## Background
Survey teams map caves with tripod scanners, which do not fit into low side passages. We need a six-legged walking robot that carries a spinning lidar into them while an operator steers it. The buyer is a survey contractor who sets each robot up for one park's caves and loads its own mapping software. We expect to build 5 a year.

## Goals
- Carry the buyer's lidar: 0.83 kg, 103.3 mm across, 72 mm tall, 12 V, 8 W. Its base has a central 1/4-20 UNC thread and holes for two 4 mm pins, 88.9 mm apart.
- Tilt the body 10 degrees each way, to sweep the lidar's 30 degree fan over roof and floor.
- Walk through a passage 320 mm high and 650 mm wide, and scan under a 250 mm roof.
- Get up and lie down within an 800 mm circle.
- Step over 20 mm stones and pass over 90 mm ones.
- Run for 30 minutes on a charge, with the energy store changed in the cave without tools.
- Obey a radio operator 15 m away.
- Have a stop control that takes power off the legs while recording goes on.

## Constraints
- Mass at most 6 kg.
- A foot must bear 24 N upward for a few seconds, and 38 N sideways when it catches on a rock.
- A power cut in any stance must break nothing.
- Damp air, dust and grit; no dripping or standing water.
- The buyer must reach the computer without disturbing the legs.
- Parts and outside work at most EUR 9,000 a robot without the lidar, and at most EUR 2,000 for tooling in all.
- We are a small robotics workshop with lathes, mills, printers, a press and an electronics bench. Local firms cast, mould, cut and fold sheet, weld, extrude, machine, coat and assemble circuit boards.

The designer's answer:

**Loads on the legs**

1. **Size the legs for 5.2 kg.** The first mass estimate is 4.7 kg. A tally gives body 1.53, battery 0.38, lidar 0.83, hips 1.12, thighs 0.69 and shins 0.62 kg, so 5.2 kg. That is 51 N: on average 17 N a foot on three feet and 8.5 N on six.

2. **Walk tall, with the feet drawn in.** I take a fifth of a servo's stall torque as its lasting torque. In a low sprawl, with the soles 115 mm outside the lift axes, a tripod asks 17 N x 115 mm = 2.0 N m. With the body 55 mm higher and the soles 55 mm out, it asks 0.93 N m, or 0.66 N m RMS with each foot down half the time. The 320 mm roof allows this: the robot is 223 mm tall when low and 278 mm when walking.

3. **Use one servo type on all eighteen axes.** The XM430-W350 stalls at 3.8 N m, so it lasts at about 0.76 N m. A larger lift servo would give more reserve, but also a second case, horn and spare, and servos take most of the budget. The 24 N foot in the low stance asks 24 x 115 mm = 2.8 N m at the lift and 24 x 95 mm = 2.3 N m at the knee. Both are under stall, for seconds only.

**A round body with its legs at the corners**

4. **Set the legs 60 degrees apart.** Two rows of three would make a body of similar size, but with one favoured heading. The round pattern leaves a blind passage in any of six directions. The swing axes lie 150 mm from the centre.

5. **Hold each swing servo between two decks.** The 24 N foot is 146 mm from the swing axis: 3.5 N m. One 2 mm deck would take this in bending, at about 220 MPa in the root of a 26 mm arm, above the yield of 5052-H32. Two decks 40 mm apart, middle to middle, take it as 88 N each in their own planes. The 38 mm gap is the servo's width over horn and idler. Spigots on six hip posts keep the decks in register.

6. **Put the computer in an upper bay.** Battery and power board lie below, the computer above. Six screws free the top deck once the lidar is unplugged, and the two buttons are unplugged as it is lifted; the legs stay on.

**Knees that stay below the lidar's centre**

7. **Make the thigh 80 mm long.** In the low stance the knee's top is at about 177 mm and the lidar's centre at 189 mm. A 95 mm thigh would lift the knee above that centre. The knees still shade the lower part of the fan.

8. **Leave the knee servo at the knee.** A belt from the hip would take 82 g off the thigh, which saves only 0.8 N x 65 mm = 0.05 N m at the lift, and that only while the foot is in the air.

9. **Carry lift and knee in pairs of 2 mm plates.** A caught foot, 139 mm below the hip, makes 38 x 139 mm = 5.3 N m there, and 38 x 186 mm = 7.1 N m at the knee. Over 40 mm that is 132 N and 177 N at horn and idler. Each idler runs on a 6701ZZ bearing and is hollow for the lead.

10. **Stack the two hip servos on a bent bracket.** A 28.5 mm case plus 3 mm of sheet puts the lift axis 31.5 mm from the swing axis.

11. **Print the shins in PETG on their sides.** The layers then run from knee to ankle. At the 8 x 8 mm ankle, 38 N x 22 mm gives about 10 MPa. Aluminium sleeves take the bolts' clamping.

**Coming to rest without power**

12. **Park on six belly rests.** The servos have no brakes. Rubber buffers end the lift at 90 degrees and the fold at 150. I estimate 170 N on a lift buffer after a power cut in the low stance, so its plate is 7075-T6.

**Energy and leads**

13. **Fit a 3S, 5 Ah pack in a drawer.** 55.5 Wh at a mean of 80 W gives 42 minutes. One thumb screw and one plug free it.

14. **Switch the legs apart from the computer.** Two banks of three legs draw 18.9 A each at stall, behind 25 A fuses. The computer and lidar have their own switch and fuse.

15. **Give each leg one trunk lead.** A bow takes up the swing. The knee's lead passes through the lift idler and lies loose under a band, where it can twist.

16. **Stand the radio receiver on the upper bay's rim,** where the decks screen it least.

**Making**

- Decks, link plates, spacers and stop plates: laser-cut sheet, which needs no tooling. In the two lower decks and the thigh plates, the post and bush holes are reamed, because they locate.
- Hip brackets: laser-cut and bent, in two hands.
- Hip posts, belly rests and bushes: turned. Posts and sleeves: tube faced to length.
- Lidar adapter: milled from 6061.
- Shins, battery tray and guide: printed PETG. At 30 shins a year, an injection mould would not pay.
- Feet: natural rubber from a two-plate compression mould, parted at the widest circle.
- Bought: servos, bearings, idlers, computer, regulators, battery, connectors and screws.

**Assembly and service**

1. Fit bearings, idlers and leads to the servos; build hips, thighs and shins into legs.
2. Line the middle deck's window, screw on the six swing horns and tie the trunks beneath.
3. Build and wire the lower bay on the open bottom deck.
4. Raise it from below, screw it to the swing idlers and plug in the legs.
5. Fit the computer, lidar interface, inertial sensor and radio.
6. Close with the top deck, then plug in the lidar.
7. Slide in the battery; store the joint offsets on a stand.

To change a leg, the top deck comes off and the lower bay is let down again.

**Check against the brief**

- Lidar: mount met, by its thread and pins 88.9 mm apart; 12 V supply met, 12 W for 8 W.
- Tilt of 10 degrees: met in reach, with the feet spread and the body high. Holding it is not shown: 8.5 N x 153 mm = 1.3 N m is over the lasting torque, so a closer stance must be worked out and tested.
- Walking passage: met, 278 mm high and about 540 mm wide.
- Scan under 250 mm: met, 223 mm. Standing there asks 8.5 N x 115 mm = 1.0 N m at the lift, over the lasting torque, so it is for short scans; lying on the rests, the robot is 177 mm tall and needs none.
- 800 mm circle: met, about 680 mm.
- Stones: met, 25 mm of foot lift and 101 mm under the rests. The fold is then within 4 degrees of its limit.
- 30 minutes: 42 by the sum above, but not shown: 80 W is an estimate, and the robot parks at 10.5 V with charge left. A walk's draw must be measured. Change without tools: met.
- Radio at 15 m: to be tested; the metal decks screen much of the view. If it fails, the receiver must go above the top deck.
- Stop control: met; the button cuts both servo banks and leaves the logic on.
- Mass: met, 5.2 kg by tally.
- 24 N upward: met on torque in the low stance; how long the servos bear it is to be tested. With the feet 38 mm wider, 24 x 153 mm = 3.7 N m is almost the stall torque, so they must come in before one bears that. 38 N sideways: missed. 38 x 146 mm = 5.5 N m in the low stance, and 38 x 113 mm = 4.3 N m at the end of a walking stride, are over the swing's stall; it needs a stronger swing servo, or a closer stance and shorter strides. The links are to be tested; I estimate a static safety just under 2 at the idler bearings.
- Power cut: to be tested. From the tall, wide stance the body can drop 100 mm. The load of that fall, up to 5.1 J, on rests, buffers and stop plates must be worked out before release.
- Damp, dust and grit: to be tested. The bays are open and the servos have closed cases but no seals. They need covers, coated boards and seals, none in the model yet.
- Access to the computer: met, by six screws.
- Cost and tooling: not costed; parts and mould must be priced against EUR 9,000 and 2,000. One servo type, flat laser parts, printed shins and a single simple mould serve them.
- Five a year: suits these processes.

Still open: little torque reserve on long climbs, so the computer must park the body when a servo reports that it is hot, and the buyer must be asked how long they are; and a knee lead that wears and will need replacing, after a life still to be tested.

design.py (build123d, millimetres) builds the pieces and their assembly, and ends with product, the parts list, where each made piece names the folder of its shop programs. Its other words: bodies: what moves as one, the first standing still; joins: how the copies of a body hold; joints: a tree, each at 0 in the pose drawn; stops: copies that meet at the end of a range; cables: drawn only; order: each copy with the way it comes from, and how far; show: about six seconds of the product at work; yearly: how many are made in a year; spec: the ratings, loads, sizes and flows of such a product; drives: what moves each axis; tools: tool points with their payload; balances: it walks, flies, swims or balances. Part 1 of 3:

FILE: design.py
"""A six-legged cave mapping robot with eighteen bus servo axes and a spinning lidar."""
import math

from build123d import *


# ---------------------------------------------------------------- legs: axes and stance
LEG_ANGLES = [-90 + 60 * k for k in range(6)]
LEG_NAMES = ["front", "front right", "rear right", "rear", "rear left", "front left"]
HANDS = [1, 1, 1, -1, -1, -1]  # the swing servo's tail lies on the idler side of its leg (1) or on the horn side
HIP_R = 150            # body centre to swing axis
FEMUR = 80             # lift axis to knee axis
SWING = [0, 3, 8, 0, -3, 5]  # each leg from radial, as it stands
LIFT = 76              # thigh above level
KNEE = 121             # knee plates folded from the line of the thigh
SWING_RANGE = (-45, 45)
LIFT_RANGE = (-45, 90)  # ends on the stop plate's buffer
FOLD_RANGE = (20, 150)  # knee to sole, folded from straight; ends on the heel's buffer

# ---------------------------------------------------------------- servos: case, horn and fixing holes of the Dynamixel XM430
SHEET = 2              # decks and link plates
SPAN = 38              # over horn and idler
CASE, CASE_W = 34, 28.5             # along the axis, and across
CASE_NOSE, CASE_TAIL, CASE_CORNER = 11.25, 35.25, 4
CASE_HOLE_X, CASE_HOLE_Y = (-32, 8), 11
CASE_HOLE_DEPTH, CASE_PILOT_D, CASE_PILOT_L = 9, 4.5, 2
FLANK_HOLE_X, FLANK_HOLE_Z, TAIL_HOLE_Y, FLANK_HOLE_DEPTH = (-28, -4), 6, 8, 4
SEAM_Z, SEAM = 9.5, 0.4
HORN_D, HORN_PCD, HORN_T, HORN_SCREWS = 20.5, 16, 4.5, 8
PILOT_D, PILOT_PLAY = 8, 0.3
SEAT_D, SEAT_DEPTH = 21.5, 3.5
SHAFT_D, SHAFT_L = 6, 9
CENTRE_SCREW_SINK = 1.5
BEARING_ID, BEARING_OD, BEARING_W, BEARING_Z = 12, 18, 4, 11  # 6701ZZ
BEARING_PLAY = 0.02    # both rings slip on, and are held by retaining compound
TIGHT = 0.02
WELL_X, WELL_L, WELL_Z = -19.5, 13, 3.8     # the open well in the back: middle, length, floor
TUNNEL, TUNNEL_Z, STUB_BORE = (5, 4.5), 7.3, 8  # from the well to the idler's hollow stub
BUS_SOCKET, BUS_SOCKET_Y, BUS_PLUG_H = (10, 3.8, 6), 7.5, 8.1  # JST EH, 3 poles
M2_CLEAR, M25_CLEAR, M3_CLEAR, M4_CLEAR = 2.3, 2.8, 3.4, 4.4

# ---------------------------------------------------------------- hip, between the thigh plates
BRACKET_T, BRACKET_BEND, BRACKET_CORNER = 3, 4, 3
COXA = CASE_W + BRACKET_T           # swing axis to lift axis
BRACKET_W, ROOF_END, GUARD_END, GUARD_Z = 22, COXA + 12, COXA + 4, CASE / 2
BRACKET_ARM, BRACKET_WING = 34, (-7, 14)    # the arm's length; the heights between which the web is as wide as the servo
SINK_D, SUNK_HEAD_D = 5.8, 5.6      # ISO 10642 M2.5
BUFFER_D, BUFFER_H = 10, 3
STOP_AT = (-21.5, -FLANK_HOLE_X[0])         # the lift's buffer, across the leg and up: in line with the thigh plate on the horn side
STOP_L, STOP_W, STOP_TIP = 33, 16, 6
CLIP_L, CLIP_Z, CLIP_T = 8, -5, 0.8

# ---------------------------------------------------------------- links
THIGH_R, THIGH_W, THIGH_END = 13, 30, 4
THIGH_SCREW_X = FEMUR + CASE_HOLE_X[0]
SPACER_HOLE = CASE_PILOT_D + 0.1
BUSH_D, BUSH_L, BUSH_BORE, BUSH_FLANGE, BUSH_LEAD = CASE_PILOT_D - 0.05, 5.6, 2.6, (6, 0.8), 0.3
BAND_X, BAND_W, BAND_T, BAND_ROOM, BAND_LEAD_Y = 22, 16, 1, 2.6, 7
KNEE_PLATE_R, KNEE_PLATE_L, KNEE_PLATE_TIP, KNEE_PLATE_CORNER = 14, 73, 13, 2
KNEE_RELIEF_AT, KNEE_RELIEF_R = (31, -14.5), 6
SLEEVE_D, SLEEVE_WALL, SLEEVE_PLAY, SLEEVE_EDGE = 8, 1.5, 0.2, 0.3
HEEL_AT, HEEL_L, HEEL_W, HEEL_T = 27, 11, 14, 2  # HEEL_AT: where its buffer meets the knee servo, from the axis
SHIN_BOLTS = (47, 63)
SHIN_START, SHIN_KINK, SHIN_BEND = 38, 72, 23
SHIN_SHOULDER, SHIN_ANKLE = 73, 96          # measured down from the kink
SHIN_TOP_T, SHIN_KINK_T, SHIN_SHOULDER_T = 21, 15, 12
SHIN_SHOULDER_W, ANKLE = 28, 8
SPIGOT_D, SPIGOT_L, FOOT_GRIP = 10, 15, 1
BARB_AT, BARB_L, BARB_H = 8, 3, 0.5
FOOT_H, FOOT_D, FOOT_TOP_D, FOOT_EDGE = 22, 23, 14, 4
SOLE = SHIN_ANKLE + FOOT_H

# ---------------------------------------------------------------- body
DECK_R, DECK_CORNER = 141, 2                # hexagon, centre to corner
ARM_W, ARM_TIP, ARM_ROOT = 30, 11.5, 8
POST_R, POST_D, POST_L, POST_EDGE = 120, 12, SPAN, 0.3
POST_BORE, POST_THREAD, POST_DRILL = 8, 14.5, 18  # the bore of the upper posts and of the lower decks' holes
POST_SPIGOT, POST_NOSE, POST_LEAD = (POST_BORE - 0.05, SHEET - 0.2), (POST_BORE - 0.4, 5), 0.4  # diameter and length from the shoulder
POST_FLATS, POST_FLATS_L = 10, 8
REST_THREAD, REST_RELIEF_D, REST_COLLAR_D, REST_COLLAR_L = 12, 3, POST_D, 2
REST_STEM_D, REST_STEM_L, REST_CONE_L, REST_D, REST_RIM = 5, 7, 4, 17, 3
REST_FLATS, REST_PAD_H = 14, 3              # the rim is a hexagon
REST_L = REST_COLLAR_L + REST_STEM_L + REST_CONE_L + REST_RIM
LIDAR_D, LIDAR_BASE_H, LIDAR_WINDOW_H, LIDAR_CAP_H = 103.3, 18.8, 38.1, 14.8
LIDAR_WINDOW_D, LIDAR_WALL, LIDAR_SHAFT_D = 101.5, 2, 12
LIDAR_PINS, PIN_D, PIN_L, PIN_PRESS = 88.9, 4, 8, 0.03
DIAMOND_D, DIAMOND_LAND, DIAMOND_FLANK = PIN_D - 0.02, 1, 30  # the second pin's head, ground to a slip fit
LIDAR_THREAD, LIDAR_PITCH, LIDAR_SCREW_L = 6.35, 1.27, 11.1  # 1/4-20 UNC x 7/16
LIDAR_LEAD_ANGLE, LIDAR_LEAD_Z, BOOT_L = 246, 7, 20
ADAPTER_D, ADAPTER_T, ADAPTER_PCD, ADAPTER_BORE = 103, 4.5, 84, 6.8
ADAPTER_WINDOW_D, ADAPTER_WINDOW_PCD, ADAPTER_EDGE = 24, 52, 0.3
LIDAR_SCREW_ROOM = 70
LOCK_WASHER_D, LOCK_WASHER_T = 7, 2.2       # under the adapter's screws
BUTTON_X, BUTTON_THREAD, BUTTON_BASE, BUTTON_PLUNGER, BUTTON_CAP = 86, 16, (22, 7), (18, 7), (19, 3)
BUTTON_DEPTH, BUTTON_TRAVEL = 20, 2
BUTTON_TAG, BUTTON_TAG_X, BUTTON_PLUG = (2.8, 0.8, 3), 2.5, (10, 5, 7)

# ---------------------------------------------------------------- inside the bays
RISE, SPACER_FLATS, PCB, PCB_HOLE = 7, 5, 1.6, 2.7
BAY_AT = Rot(0, 0, -60) * Pos(0, 18)        # the battery's drawer pulls out along X, between the front and the front right leg
BATTERY, BATTERY_X, PAD_T, PAD_SQUEEZED = (140, 44, 26), 18, 2, 1.4
STRAP_X, STRAP_W, STRAP_T, STRAP_GROOVE = 38, 16, 1, 1.2
TRAY_X, TRAY_W, TRAY_T, TRAY_WALL_H, TRAY_NOSE = (-55, 121), 55, 2.4, 12, 6
DOVETAIL, DOVETAIL_Z, TRAY_PLAY, GRIP, GRIP_Y = 2.8, 1, 0.3, (4, 22, 14), 13
LOCK_AT, CLINCH_HOLE = Pos(113, -18), 4.2
GUIDE_END, GUIDE_W, GUIDE_H, GUIDE_MOUTH = 97, 64, 5, 10
GUIDE_BOSS, PILOT_HOLE, TAPPING_CLEAR = (7, 10), (2.3, 8.5), 3.2  # for tapping screws 2.9
XT60, XT60_NOSE, XT60_POLES, XT60_SOCKET_L, XT60_PLUG_L = (15.6, 8.2), 7.5, 7.2, 14, 16
XT60_FLANGE, XT60_HOLES = (32, 12, 3), 25
XT60_AT = (GUIDE_END + XT60_FLANGE[2], -37, 20.5)  # the socket's mouth faces out of the bay, with room for a finger on each side
XT60_WALL, XT60_FOOT = (8, 16, 36.5), 23
GROMMET_AT, GROMMET_HOLE, GROMMET_BORE = [(-66, 42), (82, -37)], 20, 16
BOARD, BOARD_HOLES, BOARD_CORNER = (90, 60), (81, 51), 3
BOARD_AT = Rot(0, 0, -30) * Pos(0, -86)
LEG_SOCKETS = [(11 * (k - 2.5), 18) for k in (5, 4, 3, 2, 1, 0)]
SMALL_SOCKETS = {name: (-39, 18 - 8.6 * k) for k, name in enumerate(("data", "power", "stop", "lidar"))}
TERMINAL_AT, TERMINAL = (-17, -17), (11.2, 10.2, 18)
LAMPS = [(-30, -25), (-29, -2), (9.5, -17)]  # logic on, servos on, battery connected
BATTERY_PADS, BATTERY_PAD_HOLE = [(38, -14), (38, -2)], 3.75
XH_PITCH, LEG_POLES, SMALL_PLUG_H = 2.5, 7, 9.8
SMALL_SOCKET, DATA_SOCKET, LEG_SOCKET = ((5.8, XH_PITCH * poles + 2.4, 7) for poles in (2, 4, LEG_POLES))  # JST XH
COMPUTER, COMPUTER_HOLES, COMPUTER_AT = (100, 80), (86, 58), Pos(0, 36)
PROCESSOR_Y, PROCESSOR, SINK, SINK_BASE, FAN = -12, (70, 45, 5), (58, 40, 11), 3, (40, 40, 7)
FAN_HEADER_AT = (-41, -12)
COMPUTER_PORTS = {"supply": (-30, 5.5), "bus": (-11, 4), "inertial": (8, 4), "radio": (8, 12), "network": (28, 7)}
INTERFACE, INTERFACE_HOLES, INTERFACE_AT = (56, 44, 26), (68, 34), Rot(0, 0, 30) * Pos(0, -88)
INTERFACE_PORTS = {"network": (-7, 13), "supply": (10, 13)}
USB, RJ45, BARREL = (12, 4.6), (11.8, 8), 5.5
PORT_DEPTH, PLUG_L = 8, 14
MODULE, MODULE_HOLES, MODULE_SOCKET_X = (40, 22), (34, 16), 9
COMPUTER_SUPPLY_AT, BUS_ADAPTER_AT = (Rot(0, 0, 30) * Pos(x, 94) for x in (-22, 22))
LIDAR_SUPPLY_AT = BAY_AT * Pos(60, 54)
INERTIAL_AT = Pos(4, -28) * Rot(0, 0, 90)
RECEIVER_AT = Rot(0, 0, -30) * Pos(22, 115.5)  # on the rim of the upper bay, between two rear legs, where the decks screen it least
RECEIVER_SOCKET, RECEIVER_FOOT, RECEIVER_LEAD_Z = (17, 9, 16), (24, 12, 2), 6
TIE_W, TIE_T, TIE_SLOT = 3.6, 1, (6.6, 2.4)
COIL_AT, COIL_R, COIL_TURNS, COIL_TOP, COIL_TIE_ANGLES = (-58, -45), 36, 4, 31, (20, 160)
LIDAR_LEAD_D, BATTERY_LEAD_D, TRUNK_D, TAIL_D, BEND = 5.5, 4.4, 4.4, 1.4, 3.2  # TAIL_D: the thickness of a flat lead; BEND: radius in diameters
TIE_PAD, STRIP_WALL, STRIP_LEG = (5, 4, 1), 0.8, 2.4  # the pad between deck and trunk at each tie; the edge strip round the plugs' window
LEAD_Z = POST_L - TIE_PAD[2] - TRUNK_D / 2  # the legs' trunks cross the lower bay between the battery and the middle deck
BOW_Z = LEAD_Z - 2                          # their bows dip, and swing clear of the deck's outer edge
TRUNK_ROOT, TRUNK_BOW = (100, 13), (110, 40)  # along and beside each leg: where its trunk turns aside for the slack of the swing, and whither
TRUNK_TIES = [(11,), (21, 62), (14, 78), (14, 100), (21,), (11,)]  # back from that turn
BOTTOM_WINDOWS = [(BAY_AT * Pos(-8, 68), 76, 36), (BAY_AT * Pos(0, -54), 52, 26), (Pos(-102, 4), 18, 70)]  # shut under battery and boards, against rocks
PLUG_WINDOW_AT, PLUG_WINDOW = BOARD_AT * Pos(0, 18.5), (68, 25)  # over the legs' plugs; the other windows lie beside the trunks
MIDDLE_WINDOWS = [(PLUG_WINDOW_AT, *PLUG_WINDOW),
                  (BOARD_AT * Pos(0, -12), 50, 24), (Pos(10, 38), 44, 64), (INTERFACE_AT * Pos(-6, -9), 44, 26), (Pos(50, -26), 28, 24),
                  (Rot(0, 0, -30) * Pos(6, 96), 52, 24), (Rot(0, 0, 30) * Pos(-6, 96), 52, 24), (Pos(96, 0), 24, 40), (Pos(-98, -6), 22, 34)]
WINDOW_CORNER = 8

# ---------------------------------------------------------------- heights: the soles stand on the floor
sin = lambda a: math.sin(math.radians(a))
cos = lambda a: math.cos(math.radians(a))
PLATE_DOWN = KNEE - LIFT
SHIN_DOWN = PLATE_DOWN + SHIN_BEND
sole_drop = lambda slope: FOOT_EDGE * (1 - sin(slope)) + (FOOT_D / 2 - FOOT_EDGE) * abs(cos(slope))  # a tilted foot stands on its edge
HIP_Z = sole_drop(SHIN_DOWN) + SOLE * sin(SHIN_DOWN) + SHIN_KINK * sin(PLATE_DOWN) - FEMUR * sin(LIFT)
LOWER_Z = HIP_Z - SPAN / 2                  # top of the bottom deck
UPPER_Z = LOWER_Z + POST_L + SHEET          # top of the middle deck
TOP_Z = UPPER_Z + POST_L + SHEET            # top of the top deck
SOLE_AT = Vector(SHIN_KINK + SOLE * cos(SHIN_BEND), SOLE * sin(SHIN_BEND))
TIBIA, TIBIA_SET = SOLE_AT.length, math.degrees(math.atan2(SOLE_AT.Y, SOLE_AT.X))
FOLD = KNEE + TIBIA_SET

ON_FLOOR = (Align.CENTER, Align.CENTER, Align.MIN)
HANGING = (Align.CENTER, Align.CENTER, Align.MAX)
FLIP = Rot(180, 0, 0)
HORN_SIDE, IDLER_SIDE = Rot(90, 0, 0), Rot(-90, 0, 0)


def corners(size):
    return [Pos(x * size[0] / 2, y * size[1] / 2) for x, y in ((-1, -1), (1, 1), (1, -1), (-1, 1))]


def ring_of(diameter, count, start=0):
    return [Pos(diameter / 2 * cos(start + 360 * k / count), diameter / 2 * sin(start + 360 * k / count)) for k in range(count)]


HORN_HOLES = ring_of(HORN_PCD, HORN_SCREWS)  # the swing horn takes a screw in each
PLATE_HOLES = HORN_HOLES[::2]
THIGH_HOLES = [Pos(THIGH_SCREW_X, side * CASE_HOLE_Y) for side in (-1, 1)]
SUNK_HOLES = [Pos(COXA - CASE_W / 2, -x, z) * Rot(0, 90, 0) for x in FLANK_HOLE_X for z in (-FLANK_HOLE_Z, FLANK_HOLE_Z)]  # Z points out of the bracket
ROOF_HOLES = [Pos(COXA + TAIL_HOLE_Y, y, CASE_TAIL + BRACKET_T) for y in (-FLANK_HOLE_Z, FLANK_HOLE_Z)]
STOP_HOLES = [Pos(y, -FLANK_HOLE_X[0]) for y in (-FLANK_HOLE_Z, FLANK_HOLE_Z)]
WEB = Plane.YZ.offset(CASE_W / 2).location  # the inner face of the bracket's web
ADAPTER_HOLES = ring_of(ADAPTER_PCD, 4, 45)
ADAPTER_WINDOWS = ring_of(ADAPTER_WINDOW_PCD, 4)
PIN_HOLES = ring_of(LIDAR_PINS, 2)
POSTS = [Rot(0, 0, a) * Pos(POST_R, 0) for a in LEG_ANGLES]
HIPS = [Rot(0, 0, a) * Pos(HIP_R, 0) for a in LEG_ANGLES]
BUTTONS = [Pos(side * BUTTON_X, 0) for side in (-1, 1)]
GROMMETS = [Pos(*at) for at in GROMMET_AT]
STRAPS = [Pos(BATTERY_X + side * STRAP_X, 0) for side in (-1, 1)]
GUIDE_HOLES = [Pos(x, side * GUIDE_W / 2) for x in (TRAY_X[0] + 10, 25, GUIDE_END - 4) for side in (-1, 1)] + [Pos(GUIDE_END - XT60_FOOT + 4, XT60_AT[1])]
XT60_MOUTH = Pos(*XT60_AT) * Rot(0, 90, 0)  # Z points out of the socket
XT60_SCREWS = [Pos(side * XT60_HOLES / 2, 0) for side in (-1, 1)]
MODULE_SCREWS = corners(MODULE_HOLES)[:2]
LOWER_MOUNTS = [BOARD_AT * p for p in corners(BOARD_HOLES)] + [at * p for at in (COMPUTER_SUPPLY_AT, LIDAR_SUPPLY_AT, BUS_ADAPTER_AT) for p in MODULE_SCREWS]
UPPER_MOUNTS = [COMPUTER_AT * p for p in corners(COMPUTER_HOLES)] + [INTERFACE_AT * p for p in corners(INTERFACE_HOLES)] + [INERTIAL_AT * p for p in MODULE_SCREWS]
LEG_ROOTS = [(Rot(0, 0, a) * Pos(TRUNK_ROOT[0], -hand * TRUNK_ROOT[1])).position for a, hand in zip(LEG_ANGLES, HANDS)]
LEG_RUNS = [(root - (BOARD_AT * Pos(*at)).position).normalized() for root, at in zip(LEG_ROOTS, LEG_SOCKETS)]
LEAD_TIES = [Pos(root - run * back) * Rot(0, 0, math.degrees(math.atan2(run.Y, run.X))) for root, run, ties in zip(LEG_ROOTS, LEG_RUNS, TRUNK_TIES) for back in ties]
COIL_TIES = [Pos(*COIL_AT) * Rot(0, 0, a) * Pos(COIL_R, 0) * Rot(0, 0, 90) for a in COIL_TIE_ANGLES]


def tie_slots(places, width):
    """A slot on each side of what runs along X and is tied down there."""
    return [at * Pos(0, side * (width + TIE_SLOT[1]) / 2) for at in places for side in (-1, 1)]


def turned(profile):
    """A solid of revolution about Z from its (radius, z) corners."""
    with BuildPart() as part:
        with BuildSketch(Plane.XZ):
            Polygon(*profile, align=None)
        revolve(axis=Axis.Z)
    return part.part


def tube(bore, outside, z0, z1):
    return turned([(bore / 2, z0), (outside / 2, z0), (outside / 2, z1), (bore / 2, z1)])


def tapered(r, length, width):
    """A round end about the origin, with straight flanks to a square end along X."""
    tip = Vector(length, width / 2)
    touch = math.degrees(math.atan2(tip.Y, tip.X) + math.acos(r / tip.length))
    x, y = r * cos(touch), r * sin(touch)
    with BuildSketch() as outline:
        with BuildLine():
            Polyline((x, -y), (tip.X, -tip.Y), (tip.X, tip.Y), (x, y))
            ThreePointArc((x, y), (-r, 0), (x, -y))
        make_face()
    return outline.sketch


def tapped(d, pitch, start, end):
    return {"male": False, "d": d, "pitch": pitch, "from": list(start), "to": list(end)}


# ================================================================ decks
def deck_with_arms(screws):
    """The outline of the two lower decks. Each arm carries one side of a swing joint; the posts' spigots keep the two in register."""
    arm = tapered(ARM_TIP, HIP_R - POST_R, ARM_W)
    with BuildSketch() as outline:
        RegularPolygon(DECK_R, 6, rotation=30)
        with Locations(*[hip * Rot(0, 0, 180) for hip in HIPS]):
            add(arm)
        fillet([v for v in outline.vertices() if Vector(v).length < DECK_R], ARM_ROOT)
        with Locations(*HIPS):
            Circle((PILOT_D + PILOT_PLAY) / 2, mode=Mode.SUBTRACT)
        with Locations(*[hip * at for hip in HIPS for at in screws]):
            Circle(M2_CLEAR / 2, mode=Mode.SUBTRACT)
        with Locations(*POSTS):  # reamed
            Circle(POST_BORE / 2, mode=Mode.SUBTRACT)
    return outline.sketch


def make_bottom_deck():
    outline = deck_with_arms(PLATE_HOLES)
    with BuildPart() as deck:
        with BuildSketch():
            add(outline)
            for at, length, width in BOTTOM_WINDOWS:
                with Locations(at):
                    RectangleRounded(length, width, WINDOW_CORNER, mode=Mode.SUBTRACT)
            with Locations(*LOWER_MOUNTS):  # for the boards' spacers
                Circle(M25_CLEAR / 2, mode=Mode.SUBTRACT)
            with Locations(*[BAY_AT * at for at in GUIDE_HOLES]):  # for the battery guide
                Circle(TAPPING_CLEAR / 2, mode=Mode.SUBTRACT)
            with Locations(BAY_AT * LOCK_AT):  # for the self-clinching nut M3
                Circle(CLINCH_HOLE / 2, mode=Mode.SUBTRACT)
        extrude(amount=SHEET)
    return deck.part


def make_middle_deck():
    outline = deck_with_arms(HORN_HOLES)
    with BuildPart() as deck:
        with BuildSketch():
            add(outline)
            for at, length, width in MIDDLE_WINDOWS:
                with Locations(at):
                    RectangleRounded(length, width, WINDOW_CORNER, mode=Mode.SUBTRACT)
            with Locations(*UPPER_MOUNTS):  # for the boards' spacers
                Circle(M25_CLEAR / 2, mode=Mode.SUBTRACT)
            with Locations(*GROMMETS):
                Circle(GROMMET_HOLE / 2, mode=Mode.SUBTRACT)
            with Locations(*tie_slots(LEAD_TIES, TRUNK_D), *tie_slots(COIL_TIES, LIDAR_LEAD_D)):
                SlotOverall(*TIE_SLOT, mode=Mode.SUBTRACT)
        extrude(amount=SHEET)
    return deck.part


def make_top_deck():
    with BuildPart() as deck:
        with BuildSketch() as outline:
            RegularPolygon(DECK_R, 6, rotation=30)
            fillet(outline.vertices(), DECK_CORNER)
            with Locations(*POSTS):
                Circle(M4_CLEAR / 2, mode=Mode.SUBTRACT)
            with Locations(*BUTTONS):
                Circle((BUTTON_THREAD + PILOT_PLAY) / 2, mode=Mode.SUBTRACT)
            with Locations(*ADAPTER_HOLES):
                Circle(M3_CLEAR / 2, mode=Mode.SUBTRACT)
            Circle(LIDAR_SCREW_ROOM / 2, mode=Mode.SUBTRACT)
        extrude(amount=SHEET)
    return deck.part


def faced_tube(d, bore, length, edge):
    with BuildPart() as piece:
        Cylinder(d / 2, length, align=ON_FLOOR)
        chamfer(piece.edges().filter_by(GeomType.CIRCLE), edge)
        Hole(bore / 2)
    return piece.part


def make_post():
    """The deck screw passes through it, and clamps it and the middle deck to the hip post."""
    return faced_tube(POST_D, POST_BORE, POST_L, POST_EDGE)


def make_hip_post():
    """A spigot in each of the two lower decks; the upper one runs on as a nose, which leads the deck on and centres the post above."""
    r, (spigot, low), (nose, high) = POST_D / 2, (POST_SPIGOT[0] / 2, -POST_SPIGOT[1]), (POST_NOSE[0] / 2, POST_L + POST_NOSE[1])
    hole = turned([(0, 0), (2.2, 0), (2, 0.2), (2, POST_THREAD), (1.65, POST_THREAD), (1.65, POST_DRILL), (0, POST_DRILL + 1)])
    with BuildPart() as post:
        with BuildSketch(Plane.XZ):
            Polygon((0, low), (spigot - POST_LEAD, low), (spigot, low + POST_LEAD), (spigot, 0), (r - POST_EDGE, 0), (r, POST_EDGE),
                    (r, POST_L - POST_EDGE), (r - POST_EDGE, POST_L), (spigot, POST_L), (spigot, POST_L - low), (nose, POST_L - low + POST_LEAD),
                    (nose, high - POST_LEAD), (nose - POST_LEAD, high), (0, high), align=None)
        revolve(axis=Axis.Z)
        with Locations(Pos(0, 0, low), Pos(0, 0, high) * FLIP):  # M4 at both ends
            add(hole, mode=Mode.SUBTRACT)
        with Locations(*[(side * (POST_FLATS + POST_D) / 2, 0, POST_L) for side in (-1, 1)]):  # for a spanner
            Box(POST_D, POST_D, POST_FLATS_L, align=HANGING, mode=Mode.SUBTRACT)
    return post.part


def make_belly_rest():
    """The parked body lies on six of these. The collar clamps the bottom deck to the hip post, and a spanner takes the rim."""
    stem, cone = -REST_COLLAR_L - REST_STEM_L, REST_RIM - REST_L
    with BuildPart() as rest:
        with BuildSketch(Plane.XZ):
            Polygon((0, REST_THREAD), (1.5, REST_THREAD), (2, REST_THREAD - 0.5), (2, SHEET), (REST_RELIEF_D / 2, SHEET), (REST_RELIEF_D / 2, 0),
                    (REST_COLLAR_D / 2, 0), (REST_COLLAR_D / 2, -REST_COLLAR_L), (REST_STEM_D / 2, -REST_COLLAR_L), (REST_STEM_D / 2, stem),
                    (REST_D / 2, cone), (REST_D / 2, -REST_L), (0, -REST_L), align=None)
        revolve(axis=Axis.Z)
        with BuildSketch():
            RegularPolygon(REST_FLATS / 2, 6, major_radius=False)
        extrude(amount=REST_L, both=True, mode=Mode.INTERSECT)
    return rest.part


def make_lidar_adapter():
    """Carries the lidar's two pins and centre screw, and leads its heat into the deck."""
    with BuildPart() as adapter:
        Cylinder(ADAPTER_D / 2, ADAPTER_T, align=ON_FLOOR)
        chamfer(adapter.edges().filter_by(GeomType.CIRCLE), ADAPTER_EDGE)
        with Locations(Pos(0, 0, ADAPTER_T)):
            Hole(ADAPTER_BORE / 2)
            with Locations(*PIN_HOLES):  # reamed for the pins
                Hole((PIN_D - PIN_PRESS) / 2)
            with Locations(*ADAPTER_HOLES):  # M3
                Hole(1.5)
            with Locations(*ADAPTER_WINDOWS):
                Hole(ADAPTER_WINDOW_D / 2)
    return adapter.part


# ================================================================ links
WEB_Z = (BRACKET_BEND - GUARD_Z, CASE_TAIL - BRACKET_BEND)  # the flat of the web, between the two bends


def bracket_web():
    """X runs across the leg and Y up. The arm lies on the flank of the swing servo."""
    half, wing = BRACKET_W / 2, CASE / 2
    with BuildSketch() as web:
        Polygon((-half, WEB_Z[0]), (half, WEB_Z[0]), (half + 2, -half), (BRACKET_ARM, -half), (BRACKET_ARM, half), (wing + 3, half), (wing, BRACKET_WING[1]),
                (half, WEB_Z[1]), (-half, WEB_Z[1]), (-wing, BRACKET_WING[1]), (-wing, BRACKET_WING[0]), align=None)
        fillet(web.vertices().group_by(Axis.X)[-1], BRACKET_CORNER)
    return web.sketch


def make_right_hip_bracket():
    """Lies between the two hip servos. The roof is screwed to the lift servo's tail, and the lower flange guards its nose and the leads."""
    web, inner, height = bracket_web(), CASE_W / 2, CASE_TAIL + GUARD_Z
    with BuildPart() as bracket:
        with BuildSketch(Plane.XZ):
            with Locations((inner + ROOF_END, height / 2 - GUARD_Z)):
                RectangleRounded(2 * ROOF_END, height + 2 * BRACKET_T, BRACKET_BEND + BRACKET_T)
                RectangleRounded(2 * (ROOF_END - BRACKET_T), height, BRACKET_BEND, mode=Mode.SUBTRACT)
            with Locations((ROOF_END, CASE_TAIL), (GUARD_END, -GUARD_Z)):
                Rectangle(2 * ROOF_END, height, align=(Align.MIN, Align.CENTER), mode=Mode.SUBTRACT)
        extrude(amount=BRACKET_W / 2, both=True)
        fillet(bracket.edges().filter_by(Axis.Z).filter_by_position(Axis.X, COXA, ROOF_END + 1), BRACKET_CORNER)
        with BuildSketch(WEB):
            add(web)
        extrude(amount=BRACKET_T)
        with Locations(*SUNK_HOLES):
            CounterSinkHole(M25_CLEAR / 2, SINK_D / 2, BRACKET_T, 90)
        with Locations(*ROOF_HOLES, *[WEB * at * FLIP for at in STOP_HOLES]):
            Hole(M25_CLEAR / 2, BRACKET_T)
    return bracket.part


def make_left_hip_bracket():
    right = make_right_hip_bracket()
    with BuildPart() as bracket:
        add(mirror(right, about=Plane.XZ, mode=Mode.PRIVATE))
    return bracket.part


def make_stop_plate():
    """Lies across the bracket's web, with the buffer that the thigh plate meets when it is upright. Y is the height over the lift axis."""
    outline = tapered(STOP_TIP, STOP_L, STOP_W)
    with BuildPart() as plate:
        with BuildSketch() as sketch:
            with Locations(Pos(*STOP_AT) * Rot(0, 0, math.degrees(math.atan2(STOP_W / 2 - STOP_TIP, STOP_L)))):  # the lower edge is level, just over the deck
                add(outline)
            fillet(sketch.vertices().sort_by(Axis.X)[-2:], SHEET)
            with Locations(*STOP_HOLES):
                Circle(M25_CLEAR / 2, mode=Mode.SUBTRACT)
        extrude(amount=SHEET)
    return plate.part


def make_lead_clip():
    """Stuck on the swing servo's nose; the trunk snaps in from +X."""
    r = TRUNK_D / 2
    with BuildPart() as clip:
        with BuildSketch():
            Rectangle(CLIP_T, CLIP_L, align=(Align.MIN, Align.CENTER))
            with Locations((CLIP_T + r, 0)):
                Circle(r + CLIP_T - 0.1)
                Circle(r, mode=Mode.SUBTRACT)
                Rectangle(TRUNK_D, 0.7 * TRUNK_D, align=(Align.MIN, Align.CENTER), mode=Mode.SUBTRACT)
        extrude(amount=CLIP_L / 2, both=True)
    return clip.part


def make_thigh_plate():
    """From the lift horn or idler to the tail of the knee servo."""
    outline = tapered(THIGH_R, THIGH_SCREW_X + THIGH_END, THIGH_W)
    with BuildPart() as plate:
        with BuildSketch() as sketch:
            add(outline)
            fillet(sketch.vertices().group_by(Axis.X)[-1], THIGH_END)
            Circle((PILOT_D + PILOT_PLAY) / 2, mode=Mode.SUBTRACT)
            with Locations(*PLATE_HOLES):
                Circle(M2_CLEAR / 2, mode=Mode.SUBTRACT)
            with Locations(*THIGH_HOLES):  # reamed for the bushes
                Circle(CASE_PILOT_D / 2, mode=Mode.SUBTRACT)
        extrude(amount=SHEET)
    return plate.part


def make_thigh_spacer():
    """Makes up the height of horn or idler between the knee servo's case and the thigh plate, across the whole width of the case."""
    with BuildPart() as spacer:
        with BuildSketch():
            with Locations((THIGH_SCREW_X, 0)):
                SlotCenterToCenter(2 * CASE_HOLE_Y, 2 * THIGH_END, rotation=90)
            with Locations(*THIGH_HOLES):
                Circle(SPACER_HOLE / 2, mode=Mode.SUBTRACT)
        extrude(amount=(SPAN - CASE) / 2)
    return spacer.part


def make_thigh_bush():
    """A hollow dowel through plate and spacer into the case's counterbore: it takes the shear, and the screw only clamps."""
    with BuildPart() as bush:
        Cylinder(BUSH_FLANGE[0] / 2, BUSH_FLANGE[1], align=ON_FLOOR)
        Cylinder(BUSH_D / 2, BUSH_L, align=HANGING)
        chamfer(bush.edges().sort_by(Axis.Z)[0], BUSH_LEAD)
        Hole(BUSH_BORE / 2)
    return bush.part


def make_knee_plate():
    """From the knee horn or idler to the shin."""
    outline = tapered(KNEE_PLATE_R, KNEE_PLATE_L, KNEE_PLATE_TIP)
    with BuildPart() as plate:
        with BuildSketch() as sketch:
            add(outline)
            with Locations(KNEE_RELIEF_AT):  # room for the thigh plate's corner while the heel's buffer gives
                Circle(KNEE_RELIEF_R, mode=Mode.SUBTRACT)
            fillet([v for v in sketch.vertices() if v.X > KNEE_PLATE_R], KNEE_PLATE_CORNER)
            Circle((PILOT_D + PILOT_PLAY) / 2, mode=Mode.SUBTRACT)
            with Locations(*PLATE_HOLES):
                Circle(M2_CLEAR / 2, mode=Mode.SUBTRACT)
            with Locations(*[(at, 0) for at in SHIN_BOLTS]):
                Circle(M4_CLEAR / 2, mode=Mode.SUBTRACT)
        extrude(amount=SHEET)
    return plate.part


def make_shin_sleeve():
    """Glued into the shin, so that the bolts clamp metal and not plastic."""
    return faced_tube(SLEEVE_D, SLEEVE_D - 2 * SLEEVE_WALL, SPAN, SLEEVE_EDGE)


HEEL = Rot(0, 0, FOLD_RANGE[1] - TIBIA_SET - 180) * Pos(HEEL_AT, CASE_W / 2 + BUFFER_H)  # its face, which lies along the fully folded thigh
SHANK = Pos(SHIN_KINK, 0) * Rot(0, 0, -SHIN_BEND)  # the shin below its kink: X runs down to the sole


def make_shin():
    """The knee axis is Z. The head lies between the knee plates; the shank bends in and tapers to the ankle."""
    down = lambda along, across: tuple((SHANK * Pos(along, across)).position)[:2]
    toe, back = (tuple((HEEL * Pos(side * HEEL_L / 2, 0)).position)[:2] for side in (-1, 1))
    mitre = SHIN_KINK_T / 2 * math.tan(math.radians(SHIN_BEND / 2))
    with BuildPart() as shin:
        with BuildSketch():
            Polygon((SHIN_START, -SHIN_TOP_T / 2), (SHIN_KINK - mitre, -SHIN_KINK_T / 2), down(SHIN_SHOULDER, -SHIN_SHOULDER_T / 2),
                    down(SHIN_ANKLE, -ANKLE / 2), down(SHIN_ANKLE, ANKLE / 2), down(SHIN_SHOULDER, SHIN_SHOULDER_T / 2),
                    (SHIN_KINK + mitre, SHIN_KINK_T / 2), (SHIN_START, SHIN_TOP_T / 2), align=None)
        extrude(amount=SPAN / 2, both=True)
        with BuildSketch(Plane(SHANK * HORN_SIDE)):
            Polygon((3, SPAN / 2), (SHIN_SHOULDER, SHIN_SHOULDER_W / 2), (SHIN_ANKLE, ANKLE / 2), (SHIN_ANKLE + 1, ANKLE / 2), (SHIN_ANKLE + 1, SPAN), (3, SPAN), align=None)
            mirror(about=Plane.XZ)
        extrude(amount=SHIN_TOP_T, both=True, mode=Mode.SUBTRACT)
        with BuildSketch():  # the heel
            Polygon(toe, back, (SHIN_START, back[1]), (SHIN_START, toe[1] + 2 * HEEL_T), (toe[0], toe[1] + HEEL_T), align=None)
        extrude(amount=HEEL_W / 2, both=True)
        with Locations(*[(at, 0) for at in SHIN_BOLTS]):
            Hole((SLEEVE_D + SLEEVE_PLAY) / 2)
        r = SPIGOT_D / 2
        spigot = turned([(0, 0), (r, 0), (r, BARB_AT), (r + BARB_H, BARB_AT), (r, BARB_AT + BARB_L), (r, SPIGOT_L - 1), (r - 1, SPIGOT_L), (0, SPIGOT_L)])
        with Locations(SHANK * Pos(SHIN_ANKLE, 0) * Rot(0, 90, 0)):
            add(spigot)
    return shin.part


def make_foot():
    """A rubber ferrule, stretched over the shin's spigot; the barb catches in its groove."""
    bore, flat = (SPIGOT_D - FOOT_GRIP) / 2, FOOT_D / 2 - FOOT_EDGE
    with BuildPart() as foot:
        with BuildSketch(Plane.XZ) as section:
            with BuildLine():
                Line((0, 0), (flat, 0))
                CenterArc((flat, FOOT_EDGE), FOOT_EDGE, -90, 90)
                Polyline((FOOT_D / 2, FOOT_EDGE), (FOOT_D / 2 - 0.1, FOOT_EDGE + 2), (FOOT_TOP_D / 2, FOOT_H), (bore + 0.5, FOOT_H), (bore, FOOT_H - 0.5),
                         (bore, FOOT_H - BARB_AT), (bore + BARB_H, FOOT_H - BARB_AT), (bore, FOOT_H - BARB_AT - BARB_L), (bore, FOOT_H - SPIGOT_L), (0, FOOT_H - SPIGOT_L), (0, 0))
            make_face()
            fillet(section.vertices().group_by(Axis.Y)[-1].sort_by(Axis.X)[-1], 1.5)
        revolve(axis=Axis.Z)
    return foot.part


def make_band():
    """Hook and loop tape round the thigh plate; the knee servo's lead lies loose under it, and can turn there."""
    half, top = THIGH_W / 2 - 0.5, SHEET + BAND_ROOM
    with BuildPart() as band:
        with BuildSketch(Plane.YZ):
            inside = Polygon((-half, 0), (half, 0), (half, SHEET), (BAND_LEAD_Y + 3, top), (BAND_LEAD_Y - 3, top), (-half, SHEET), align=None, mode=Mode.PRIVATE)
            offset(inside, BAND_T)
            add(inside, mode=Mode.SUBTRACT)
        extrude(amount=BAND_W)
    return band.part


# ================================================================ servos
def horn_seat():
    """The recess for a horn and the bore for its output shaft."""
    floor = CASE / 2 - SEAT_DEPTH
    return turned([(0, floor - SHAFT_L + 0.5), (SHAFT_D / 2 + 0.03, floor - SHAFT_L + 0.5), (SHAFT_D / 2 + 0.03, floor), (5, floor), (5, SPAN / 2 - HORN_T - 0.1),
                   (7, SPAN / 2 - HORN_T - 0.1), (7, floor), (SEAT_D / 2, floor), (SEAT_D / 2, CASE / 2), (0, CASE / 2)])


def idler_seat():
    """The recess for an idler, round the hollow stub that takes its bearing."""
    floor, tip, r, foot = BEARING_Z - 0.5, BEARING_Z + BEARING_W, (BEARING_ID - BEARING_PLAY) / 2, TUNNEL_Z - TUNNEL[1] / 2
    return turned([(0, foot), (STUB_BORE / 2, foot), (STUB_BORE / 2, tip), (r - 0.3, tip), (r, tip - 0.3), (r, BEARING_Z), (r + 0.7, BEARING_Z), (r + 0.7, floor),
                   (SEAT_D / 2, floor), (SEAT_D / 2, CASE / 2), (0, CASE / 2)])


CASE_HOLES = [side * Pos(x, y, CASE / 2) for side in (Pos(), FLIP) for x in CASE_HOLE_X for y in (-CASE_HOLE_Y, CASE_HOLE_Y)]
FLANK_HOLES = [Pos(x, 0, z) * side * Pos(0, 0, CASE_W / 2) for x in FLANK_HOLE_X for z in (-FLANK_HOLE_Z, FLANK_HOLE_Z) for side in (HORN_SIDE, IDLER_SIDE)]
FLANK_HOLES += [Pos(-CASE_TAIL, y, z) * Rot(0, -90, 0) for y in (-TAIL_HOLE_Y, TAIL_HOLE_Y) for z in (-FLANK_HOLE_Z, FLANK_HOLE_Z)]


def make_servo():
    """The output axis is Z, with the horn on top and the tail toward -X. The bus sockets stand in a well across the back."""
    length, middle, seats = CASE_NOSE + CASE_TAIL, (CASE_NOSE - CASE_TAIL) / 2, (horn_seat(), idler_seat())
    with BuildPart() as case:
        with BuildSketch():
            with Locations((middle, 0)):
                RectangleRounded(length, CASE_W, CASE_CORNER)
        extrude(amount=CASE / 2, both=True)
        with BuildSketch(Plane.XY.offset(SEAM_Z), Plane.XY.offset(-SEAM_Z)):  # seams of gear cover and back cover
            with Locations((middle, 0)):
                Rectangle(length + 2, CASE_W + 2)
                RectangleRounded(length - 2 * SEAM, CASE_W - 2 * SEAM, CASE_CORNER - SEAM, mode=Mode.SUBTRACT)
        extrude(amount=SEAM / 2, both=True, mode=Mode.SUBTRACT)
        with Locations(*CASE_HOLES):
            CounterBoreHole(1.25, CASE_PILOT_D / 2, CASE_PILOT_L, CASE_HOLE_DEPTH)
        with Locations(*FLANK_HOLES):
            Hole(1.25, FLANK_HOLE_DEPTH)
        with Locations(FLIP * Pos(WELL_X, 0, WELL_Z)):
            Box(WELL_L, CASE_W + 2, CASE, align=ON_FLOOR, mode=Mode.SUBTRACT)
        with Locations(FLIP * Pos(WELL_X / 2, 0, TUNNEL_Z)):
            Box(-WELL_X, *TUNNEL, mode=Mode.SUBTRACT)
        add([seats[0], FLIP * seats[1]], mode=Mode.SUBTRACT)
    return case.part


def make_horn():
    """The boss centres the plate. Z is measured from the middle of the case."""
    # The horn sits on the spline of the output shaft; both are one piece here
    face, back, top = SPAN / 2, SPAN / 2 - HORN_T, SPAN / 2 + SHEET
    sink = top - CENTRE_SCREW_SINK
    with BuildPart() as horn:
        with BuildSketch(Plane.XZ):
            Polygon((0, back - SHAFT_L), (SHAFT_D / 2, back - SHAFT_L), (SHAFT_D / 2, back), (HORN_D / 2, back), (HORN_D / 2, face), (PILOT_D / 2, face),
                    (PILOT_D / 2, top - 0.4), (PILOT_D / 2 - 0.4, top), (2.6, top), (2.6, sink), (1.25, sink), (1.25, sink - 8), (0, sink - 8), align=None)
        revolve(axis=Axis.Z)
        with Locations(*[Pos(0, 0, face) * p for p in HORN_HOLES]):
            Hole(1, HORN_T)
    return horn.part


def make_idler():
    """Runs on a ball bearing opposite the horn; the lead passes through its middle."""
    face, seat, top, bore = SPAN / 2, BEARING_Z + BEARING_W, SPAN / 2 + SHEET, (BEARING_OD + BEARING_PLAY) / 2
    with BuildPart() as idler:
        with BuildSketch(Plane.XZ):
            Polygon((BEARING_OD / 2 + 0.3, BEARING_Z), (HORN_D / 2, BEARING_Z), (HORN_D / 2, face), (PILOT_D / 2, face), (PILOT_D / 2, top - 0.4), (PILOT_D / 2 - 0.4, top),
                    (3, top), (3, seat + 0.4), (bore - 0.7, seat + 0.4), (bore - 0.7, seat), (bore, seat), (bore, BEARING_Z + 0.3), align=None)
        revolve(axis=Axis.Z)
        with Locations(*[Pos(0, 0, face) * p for p in HORN_HOLES]):
            Hole(1, face - seat)
    return idler.part


def make_inner_ring():
    # The balls and their cage are left out
    return tube(BEARING_ID, BEARING_ID + 2.6, 0, BEARING_W)


def make_outer_ring():
    return tube(BEARING_ID + 2.7, BEARING_OD, 0, BEARING_W)


def make_bus_socket():
    """The servo's two upright headers, on the edge of its board."""
    length, width, height = BUS_SOCKET
    with BuildPart() as socket:
        Box(length, 2 * BUS_SOCKET_Y, 1, align=ON_FLOOR)
        with Locations((0, -BUS_SOCKET_Y), (0, BUS_SOCKET_Y)):
            Box(*BUS_SOCKET, align=ON_FLOOR)
            with Locations((0, 0, height)):
                Box(length - 1.4, width - 1.2, height - 2, align=HANGING, mode=Mode.SUBTRACT)
    return socket.part


def make_bus_plug():
    """Its head stands free in the well. A lead goes through an idler with bare contacts, and this housing is clipped on afterwards."""
    # The ribs that key it are left out
    length, width, height = BUS_SOCKET
    with BuildPart() as plug:
        with Locations((0, 0, height)):
            Box(length - 1.4 + TIGHT, width - 1.2 + TIGHT, height - 2, align=HANGING)
            Box(length - 0.5, width, BUS_PLUG_H - height, align=ON_FLOOR)
    return plug.part


# ================================================================ lidar and buttons
WINDOW_BORE = LIDAR_WINDOW_D - 2 * LIDAR_WALL
LIDAR_LEAD = Rot(0, 0, LIDAR_LEAD_ANGLE) * Pos(LIDAR_D / 2, 0, LIDAR_LEAD_Z) * Rot(0, 90, 0)


def make_lidar_base():
    """With the fixed shaft that the scanner head spins on."""
    r, top, shaft = LIDAR_D / 2, LIDAR_BASE_H, LIDAR_SHAFT_D / 2
    with BuildPart() as base:
        with BuildSketch(Plane.XZ):
            Polygon((0, 0), (r - 0.5, 0), (r, 0.5), (r, top), (WINDOW_BORE / 2, top), (WINDOW_BORE / 2, top + 2), (42, top + 2), (42, 12), (14, 12), (14, top + 3),
                    (shaft, top + 3), (shaft, top + LIDAR_WINDOW_H), (0, top + LIDAR_WINDOW_H), align=None)
        revolve(axis=Axis.Z)
        with Locations(FLIP):
            Hole(LIDAR_THREAD / 2, 8)
            with Locations(*PIN_HOLES):
                Hole(PIN_D / 2 + 0.03, 5.5)
        with Locations(LIDAR_LEAD):
            Cylinder(4, 12, mode=Mode.SUBTRACT)  # the socket and its keyway
            with Locations((-4, 0)):
                Box(2, 1.7, 12, mode=Mode.SUBTRACT)
    return base.part


def make_lidar_window():
    return tube(WINDOW_BORE, LIDAR_WINDOW_D, LIDAR_BASE_H, LIDAR_BASE_H + LIDAR_WINDOW_H)

def make_lidar_cap():
    r, z = LIDAR_D / 2, LIDAR_BASE_H + LIDAR_WINDOW_H
    with BuildPart() as cap:
        with BuildSketch(Plane.XZ) as section:
            Polygon((0, z + LIDAR_CAP_H - 3), (46, z + LIDAR_CAP_H - 3), (46, z - 2), (WINDOW_BORE / 2, z - 2), (WINDOW_BORE / 2, z), (r, z), (r, z + LIDAR_CAP_H), (0, z + LIDAR_CAP_H), align=None)
            fillet(section.vertices().group_by(Axis.Y)[-1].sort_by(Axis.X)[-1], 2)
        revolve(axis=Axis.Z)
    return cap.part


def make_lidar_head():
    # The spinning frame with its sending and receiving lens
    z0, z1 = LIDAR_BASE_H + 3.1, LIDAR_BASE_H + LIDAR_WINDOW_H + 6
    with BuildPart() as head:
        with Locations((0, 0, z0)):
            Cylinder(44, z1 - z0, align=ON_FLOOR)
        Hole(LIDAR_SHAFT_D / 2 + 0.03)
        with Locations((0, -44, (z0 + z1) / 2)):
            Box(90, 26, z1 - z0 - 8, mode=Mode.SUBTRACT)
        with Locations(*[Pos(x, -31, (z0 + z1) / 2) * HORN_SIDE for x in (-14, 14)]):
            Cylinder(12, 4, align=ON_FLOOR)
    return head.part


def make_lidar_boot():
    """The keyed plug on the interface box's lead: it is pulled before the top deck is lifted, and the coil stays."""
    r = 4 + TIGHT / 2
    with BuildPart() as boot:
        with BuildSketch(Plane.XZ):
            Polygon((0, -6), (r, -6), (r, 0), (6, 0), (6, 8), (4.2, BOOT_L), (0, BOOT_L), align=None)
        revolve(axis=Axis.Z)
        with Locations((-4, 0)):
            Box(1.6, 1.5, 6, align=HANGING)
    return boot.part


def make_button_body():
    """A latching button for a 16 mm panel hole, with its contact block and two tags."""
    (d, h), barrel = BUTTON_BASE, BUTTON_THREAD / 2
    with BuildPart() as body:
        with BuildSketch(Plane.XZ):
            Polygon((0, -BUTTON_DEPTH), (6.5, -BUTTON_DEPTH), (6.5, -10), (barrel, -10), (barrel, 0), (d / 2, 0), (d / 2, h - 1.5), (d / 2 - 1, h),
                    (BUTTON_PLUNGER[0] / 2 + 0.05, h), (BUTTON_PLUNGER[0] / 2 + 0.05, h - 2 - BUTTON_TRAVEL), (0, h - 2 - BUTTON_TRAVEL), align=None)
        revolve(axis=Axis.Z)
        with Locations(*[(side * BUTTON_TAG_X, 0, -BUTTON_DEPTH) for side in (-1, 1)]):
            Box(*BUTTON_TAG, align=HANGING)
    return body.part


def make_button_plug():
    """Pushed on while the top deck is held over the bay."""
    with BuildPart() as plug:
        Box(*BUTTON_PLUG, align=HANGING)
        with Locations(*[(side * BUTTON_TAG_X, 0) for side in (-1, 1)]):
            Box(BUTTON_TAG[0] - TIGHT, BUTTON_TAG[1] - TIGHT, BUTTON_TAG[2] + 1, align=HANGING, mode=Mode.SUBTRACT)
    return plug.part


def make_button_plunger():
    d, h = BUTTON_PLUNGER
    return turned([(0, BUTTON_BASE[1] - 2), (d / 2, BUTTON_BASE[1] - 2), (d / 2, BUTTON_BASE[1] + h), (0, BUTTON_BASE[1] + h)])


def make_button_cap():
    (d, h), z = BUTTON_CAP, BUTTON_BASE[1] + BUTTON_PLUNGER[1]
    return turned([(0, z), (d / 2, z), (d / 2, z + h - 1), (d / 2 - 1, z + h), (0, z + h)])


def make_button_nut():
    with BuildPart() as nut:
        with BuildSketch():
            RegularPolygon(9.5, 6, major_radius=False)
            Circle(BUTTON_THREAD / 2, mode=Mode.SUBTRACT)
        extrude(amount=3)
    return nut.part


# ================================================================ supply and boards
def make_power_board():
    """Main switch, servo cut-off in two fused banks, a fuse for each servo and for the logic, and the bus to six legs."""
    with BuildPart() as board:
        with BuildSketch():
            RectangleRounded(*BOARD, BOARD_CORNER)
            with Locations(*corners(BOARD_HOLES)):
                Circle(PCB_HOLE / 2, mode=Mode.SUBTRACT)
            with Locations(*BATTERY_PADS):
                Circle(BATTERY_PAD_HOLE / 2, mode=Mode.SUBTRACT)
            with Locations(*LEG_SOCKETS):
                with GridLocations(0, XH_PITCH, 1, LEG_POLES):  # JST XH
                    Circle(0.475, mode=Mode.SUBTRACT)
        extrude(amount=PCB)
    return board.part


def make_socket(size):
    """A shrouded upright header; the slot in its wall keys the plug."""
    with BuildPart() as socket:
        Box(*size, align=ON_FLOOR)
        with Locations((0, 0, 2)):
            Box(size[0] - 1.6, size[1] - 1.6, size[2], align=ON_FLOOR, mode=Mode.SUBTRACT)
        with Locations((size[0] / 2, 0, 4)):
            Box(2, 2.2, size[2], align=ON_FLOOR, mode=Mode.SUBTRACT)
    return socket.part


def make_plug(size, height):
    with BuildPart() as plug:
        with Locations((0, 0, 2)):
            Box(size[0] - 1.6 + TIGHT, size[1] - 1.6 + TIGHT, height - 2, align=ON_FLOOR)
        with Locations((size[0] / 2 - 0.8, 0, 4.5)):
            Box(1.6, 2, height - 4.5, align=ON_FLOOR)
    return plug.part


def make_terminal():
    """Two screw clamps at 5.08 mm; the wires enter from -X."""
    with BuildPart() as terminal:
        Box(*TERMINAL, align=ON_FLOOR)
        chamfer(terminal.edges().filter_by(Axis.Y).group_by(Axis.Z)[-1], 2)
        with Locations((0, -2.54, TERMINAL[2]), (0, 2.54, TERMINAL[2])):
            Hole(1.9, 4)
        with Locations((-TERMINAL[0] / 2, -2.54, 5), (-TERMINAL[0] / 2, 2.54, 5)):
            Box(8, 3.2, 4, mode=Mode.SUBTRACT)
    return terminal.part


def make_lamp():
    with BuildPart() as lamp:
        Cylinder(2.5, 8.6, align=ON_FLOOR)
        fillet(lamp.edges().sort_by(Axis.Z)[-1], 2.3)
        Cylinder(2.9, 1, align=ON_FLOOR)
    return lamp.part


def make_battery():
    with BuildPart() as battery:
        Box(*BATTERY, align=ON_FLOOR)
        fillet(battery.edges().filter_by(Axis.X), 2)
    return battery.part


def make_battery_pad():
    with BuildPart() as pad:
        with BuildSketch():
            RectangleRounded(BATTERY[0], BATTERY[1] - 2, 3)
        extrude(amount=PAD_T)
    return pad.part


def dovetail(play):
    """The section of the battery tray, whose edges slope in at 45 degrees; X runs across."""
    half, low = TRAY_W / 2 + play, DOVETAIL_Z + 0.4 * play
    edge = [(half, 0), (half, low), (half - DOVETAIL, low + DOVETAIL), (half - DOVETAIL, GUIDE_H)]
    with BuildSketch() as section:
        Polygon(*edge, *[(-x, y) for x, y in reversed(edge)], align=None)
    return section.sketch


def make_battery_tray():
    """A drawer. The pack is strapped in on the bench, between two end walls; the straps lie in grooves under the floor."""
    section, (back, front) = dovetail(0), TRAY_X
    with BuildPart() as tray:
        with BuildSketch(Plane.YZ.offset(back)):
            add(section)
            with Locations((0, TRAY_T)):
                Rectangle(BATTERY[1] + 2 * TRAY_PLAY, GUIDE_H, align=(Align.CENTER, Align.MIN), mode=Mode.SUBTRACT)
        extrude(amount=front - back)
        with Locations(*[Pos(back, side * TRAY_W / 2) * Rot(0, 0, 45) for side in (-1, 1)]):  # lead-in
            Box(TRAY_NOSE, TRAY_NOSE, GUIDE_H, align=ON_FLOOR, mode=Mode.SUBTRACT)
        wall = BATTERY_X - BATTERY[0] / 2 - TRAY_PLAY - back
        with Locations(*[(BATTERY_X + side * (BATTERY_X - back - wall / 2), 0) for side in (-1, 1)]):
            Box(wall, BATTERY[1], TRAY_WALL_H, align=ON_FLOOR)
        with Locations((front - GRIP[0] / 2, GRIP_Y)):
            Box(*GRIP, align=ON_FLOOR)
        with Locations(*STRAPS):
            Box(STRAP_W + 2, BATTERY[1], STRAP_GROOVE, align=ON_FLOOR, mode=Mode.SUBTRACT)
            with Locations(*[(0, side * (BATTERY[1] + 1.5 * STRAP_T) / 2) for side in (-1, 1)]):
                Box(STRAP_W + 2, 1.5 * STRAP_T, GUIDE_H, align=ON_FLOOR, mode=Mode.SUBTRACT)
        with Locations(LOCK_AT):
            Hole(M3_CLEAR / 2)
    return tray.part


def make_battery_guide():
    """Two dovetail rails with a flared mouth, the drawer's end stop, and the wall that holds the XT60 socket."""
    section, back, half = dovetail(TRAY_PLAY), TRAY_X[0], TRAY_W / 2
    with BuildPart() as guide:
        with BuildSketch():
            with Locations((GUIDE_END, 0)):
                Rectangle(GUIDE_END - back + GUIDE_H, GUIDE_W, align=(Align.MAX, Align.CENTER))
        extrude(amount=GUIDE_H)
        with Locations(*GUIDE_HOLES):
            Cylinder(GUIDE_BOSS[0] / 2, GUIDE_BOSS[1], align=ON_FLOOR)
        with Locations((GUIDE_END, XT60_AT[1])):
            Box(*XT60_WALL, align=(Align.MAX, Align.CENTER, Align.MIN))
            Box(XT60_FOOT, XT60_WALL[1], GUIDE_BOSS[1], align=(Align.MAX, Align.CENTER, Align.MIN))
        with BuildSketch(Plane.YZ.offset(back)):
            add(section)
        extrude(amount=GUIDE_END - back, mode=Mode.SUBTRACT)
        with BuildSketch():
            Polygon((GUIDE_END - GUIDE_MOUTH, GUIDE_H - half), (GUIDE_END, -half - 1), (GUIDE_END, half + 1), (GUIDE_END - GUIDE_MOUTH, half - GUIDE_H), align=None)
        extrude(amount=GUIDE_H, mode=Mode.SUBTRACT)
        with Locations(*[at * FLIP for at in GUIDE_HOLES], *[XT60_MOUTH * at * Pos(0, 0, -XT60_FLANGE[2]) for at in XT60_SCREWS]):
            Hole(PILOT_HOLE[0] / 2, PILOT_HOLE[1])
        with Locations(XT60_MOUTH):
            Box(XT60[0] + 2 * TRAY_PLAY, XT60[1] + 2 * TRAY_PLAY, XT60_SOCKET_L, align=HANGING, mode=Mode.SUBTRACT)
    return guide.part


def make_loop(width, height, breadth, thickness, corner, base=SHEET):
    """A strap or tie across X, drawn tight round a base and what lies on it."""
    # Its head or buckle is left out
    with BuildPart() as loop:
        with BuildSketch(Plane.YZ):
            with Locations((0, (height - base) / 2)):
                RectangleRounded(width + 2 * thickness, height + base + 2 * thickness, corner + thickness)
                Rectangle(width, height + base, mode=Mode.SUBTRACT)
        extrude(amount=breadth / 2, both=True)
    return loop.part


def xt60_nose(inset):
    """The keyed section of the connector: two of its corners are cut off."""
    with BuildSketch() as section:
        Rectangle(XT60[0] - 2 * inset, XT60[1] - 2 * inset)
        chamfer(section.vertices().group_by(Axis.X)[-1], 1.5)
    return section.sketch


def make_battery_socket():
    """Z points out of its mouth."""
    body, nose = xt60_nose(0), xt60_nose(1.2)
    with BuildPart() as socket:
        with BuildSketch():
            RectangleRounded(*XT60_FLANGE[:2], 3)
            with Locations(*XT60_SCREWS):
                Circle(TAPPING_CLEAR / 2, mode=Mode.SUBTRACT)
        extrude(amount=-XT60_FLANGE[2])
        extrude(body, amount=-XT60_SOCKET_L)
        extrude(nose, amount=-XT60_NOSE, mode=Mode.SUBTRACT)
    return socket.part


def make_battery_plug():
    body, nose = xt60_nose(0), xt60_nose(1.2 - TIGHT / 2)
    with BuildPart() as plug:
        extrude(body, amount=XT60_PLUG_L)
        extrude(nose, amount=-XT60_NOSE)
    return plug.part


def make_module(sockets, part):
    """A small bought board with its largest part, and upright sockets at the ends named."""
    headers = [Pos(side * MODULE_SOCKET_X, 0, PCB) * make_socket(size) for side, size in sockets.items()]
    with BuildPart() as module:
        with BuildSketch():
            RectangleRounded(*MODULE, 1.5)
            with Locations(*MODULE_SCREWS):
                Circle(PCB_HOLE / 2, mode=Mode.SUBTRACT)
        extrude(amount=PCB)
        with Locations((0, 0, PCB)):
            Box(*part, align=ON_FLOOR)
        with Locations((-15.5, 6.5, PCB), (15.5, -6.5, PCB)):
            Cylinder(2.5, part[2], align=ON_FLOOR)
        add(headers)
    return module.part


def make_computer():
    """Carrier board, processor module and pin header."""
    with BuildPart() as board:
        with BuildSketch():
            RectangleRounded(*COMPUTER, 3)
            with Locations(*corners(COMPUTER_HOLES)):
                Circle(PCB_HOLE / 2, mode=Mode.SUBTRACT)
        extrude(amount=PCB)
        with Locations((0, PROCESSOR_Y, PCB)):
            Box(*PROCESSOR, align=ON_FLOOR)
        with Locations((45, 0, PCB)):
            Box(5, 44, 8, align=ON_FLOOR)
        with Locations((*FAN_HEADER_AT, PCB)):
            Box(4, 7, 5, align=ON_FLOOR)
    return board.part


SINK_AT = Pos(0, PROCESSOR_Y, PCB + PROCESSOR[2])
FAN_AT = SINK_AT * Pos(0, 0, SINK[2])


def make_heat_sink():
    with BuildPart() as sink:
        with Locations(SINK_AT):
            Box(*SINK, align=ON_FLOOR)
        with Locations(SINK_AT * Pos(0, 0, SINK_BASE)):
            with GridLocations(0, 3.9, 1, 10):
                Box(SINK[0], 2.7, SINK[2], align=ON_FLOOR, mode=Mode.SUBTRACT)
    return sink.part


def make_fan():
    """Draws from under the top deck and blows down into the fins, which open to both sides of the bay."""
    # Frame and rotor are one piece here
    with BuildPart() as fan:
        with BuildSketch():
            RectangleRounded(*FAN[:2], 3)
            Circle(FAN[0] / 2 - 1.2, mode=Mode.SUBTRACT)
            Circle(9)
        extrude(amount=FAN[2])
        with Locations((0, 0, 0.5)):
            Box(FAN[0] - 1, 2, 1)
        with Locations(*[Rot(0, 0, 360 * k / 7) * Pos(13, 0, FAN[2] / 2 + 0.5) * Rot(35, 0, 0) for k in range(7)]):
            Box(10, 7, 0.8)
    return fan.part


def port(name):
    """The mouth of one of the computer's sockets; Z points out of it."""
    x, z = COMPUTER_PORTS[name]
    return Pos(x, COMPUTER[1] / 2, PCB + z) * IDLER_SIDE
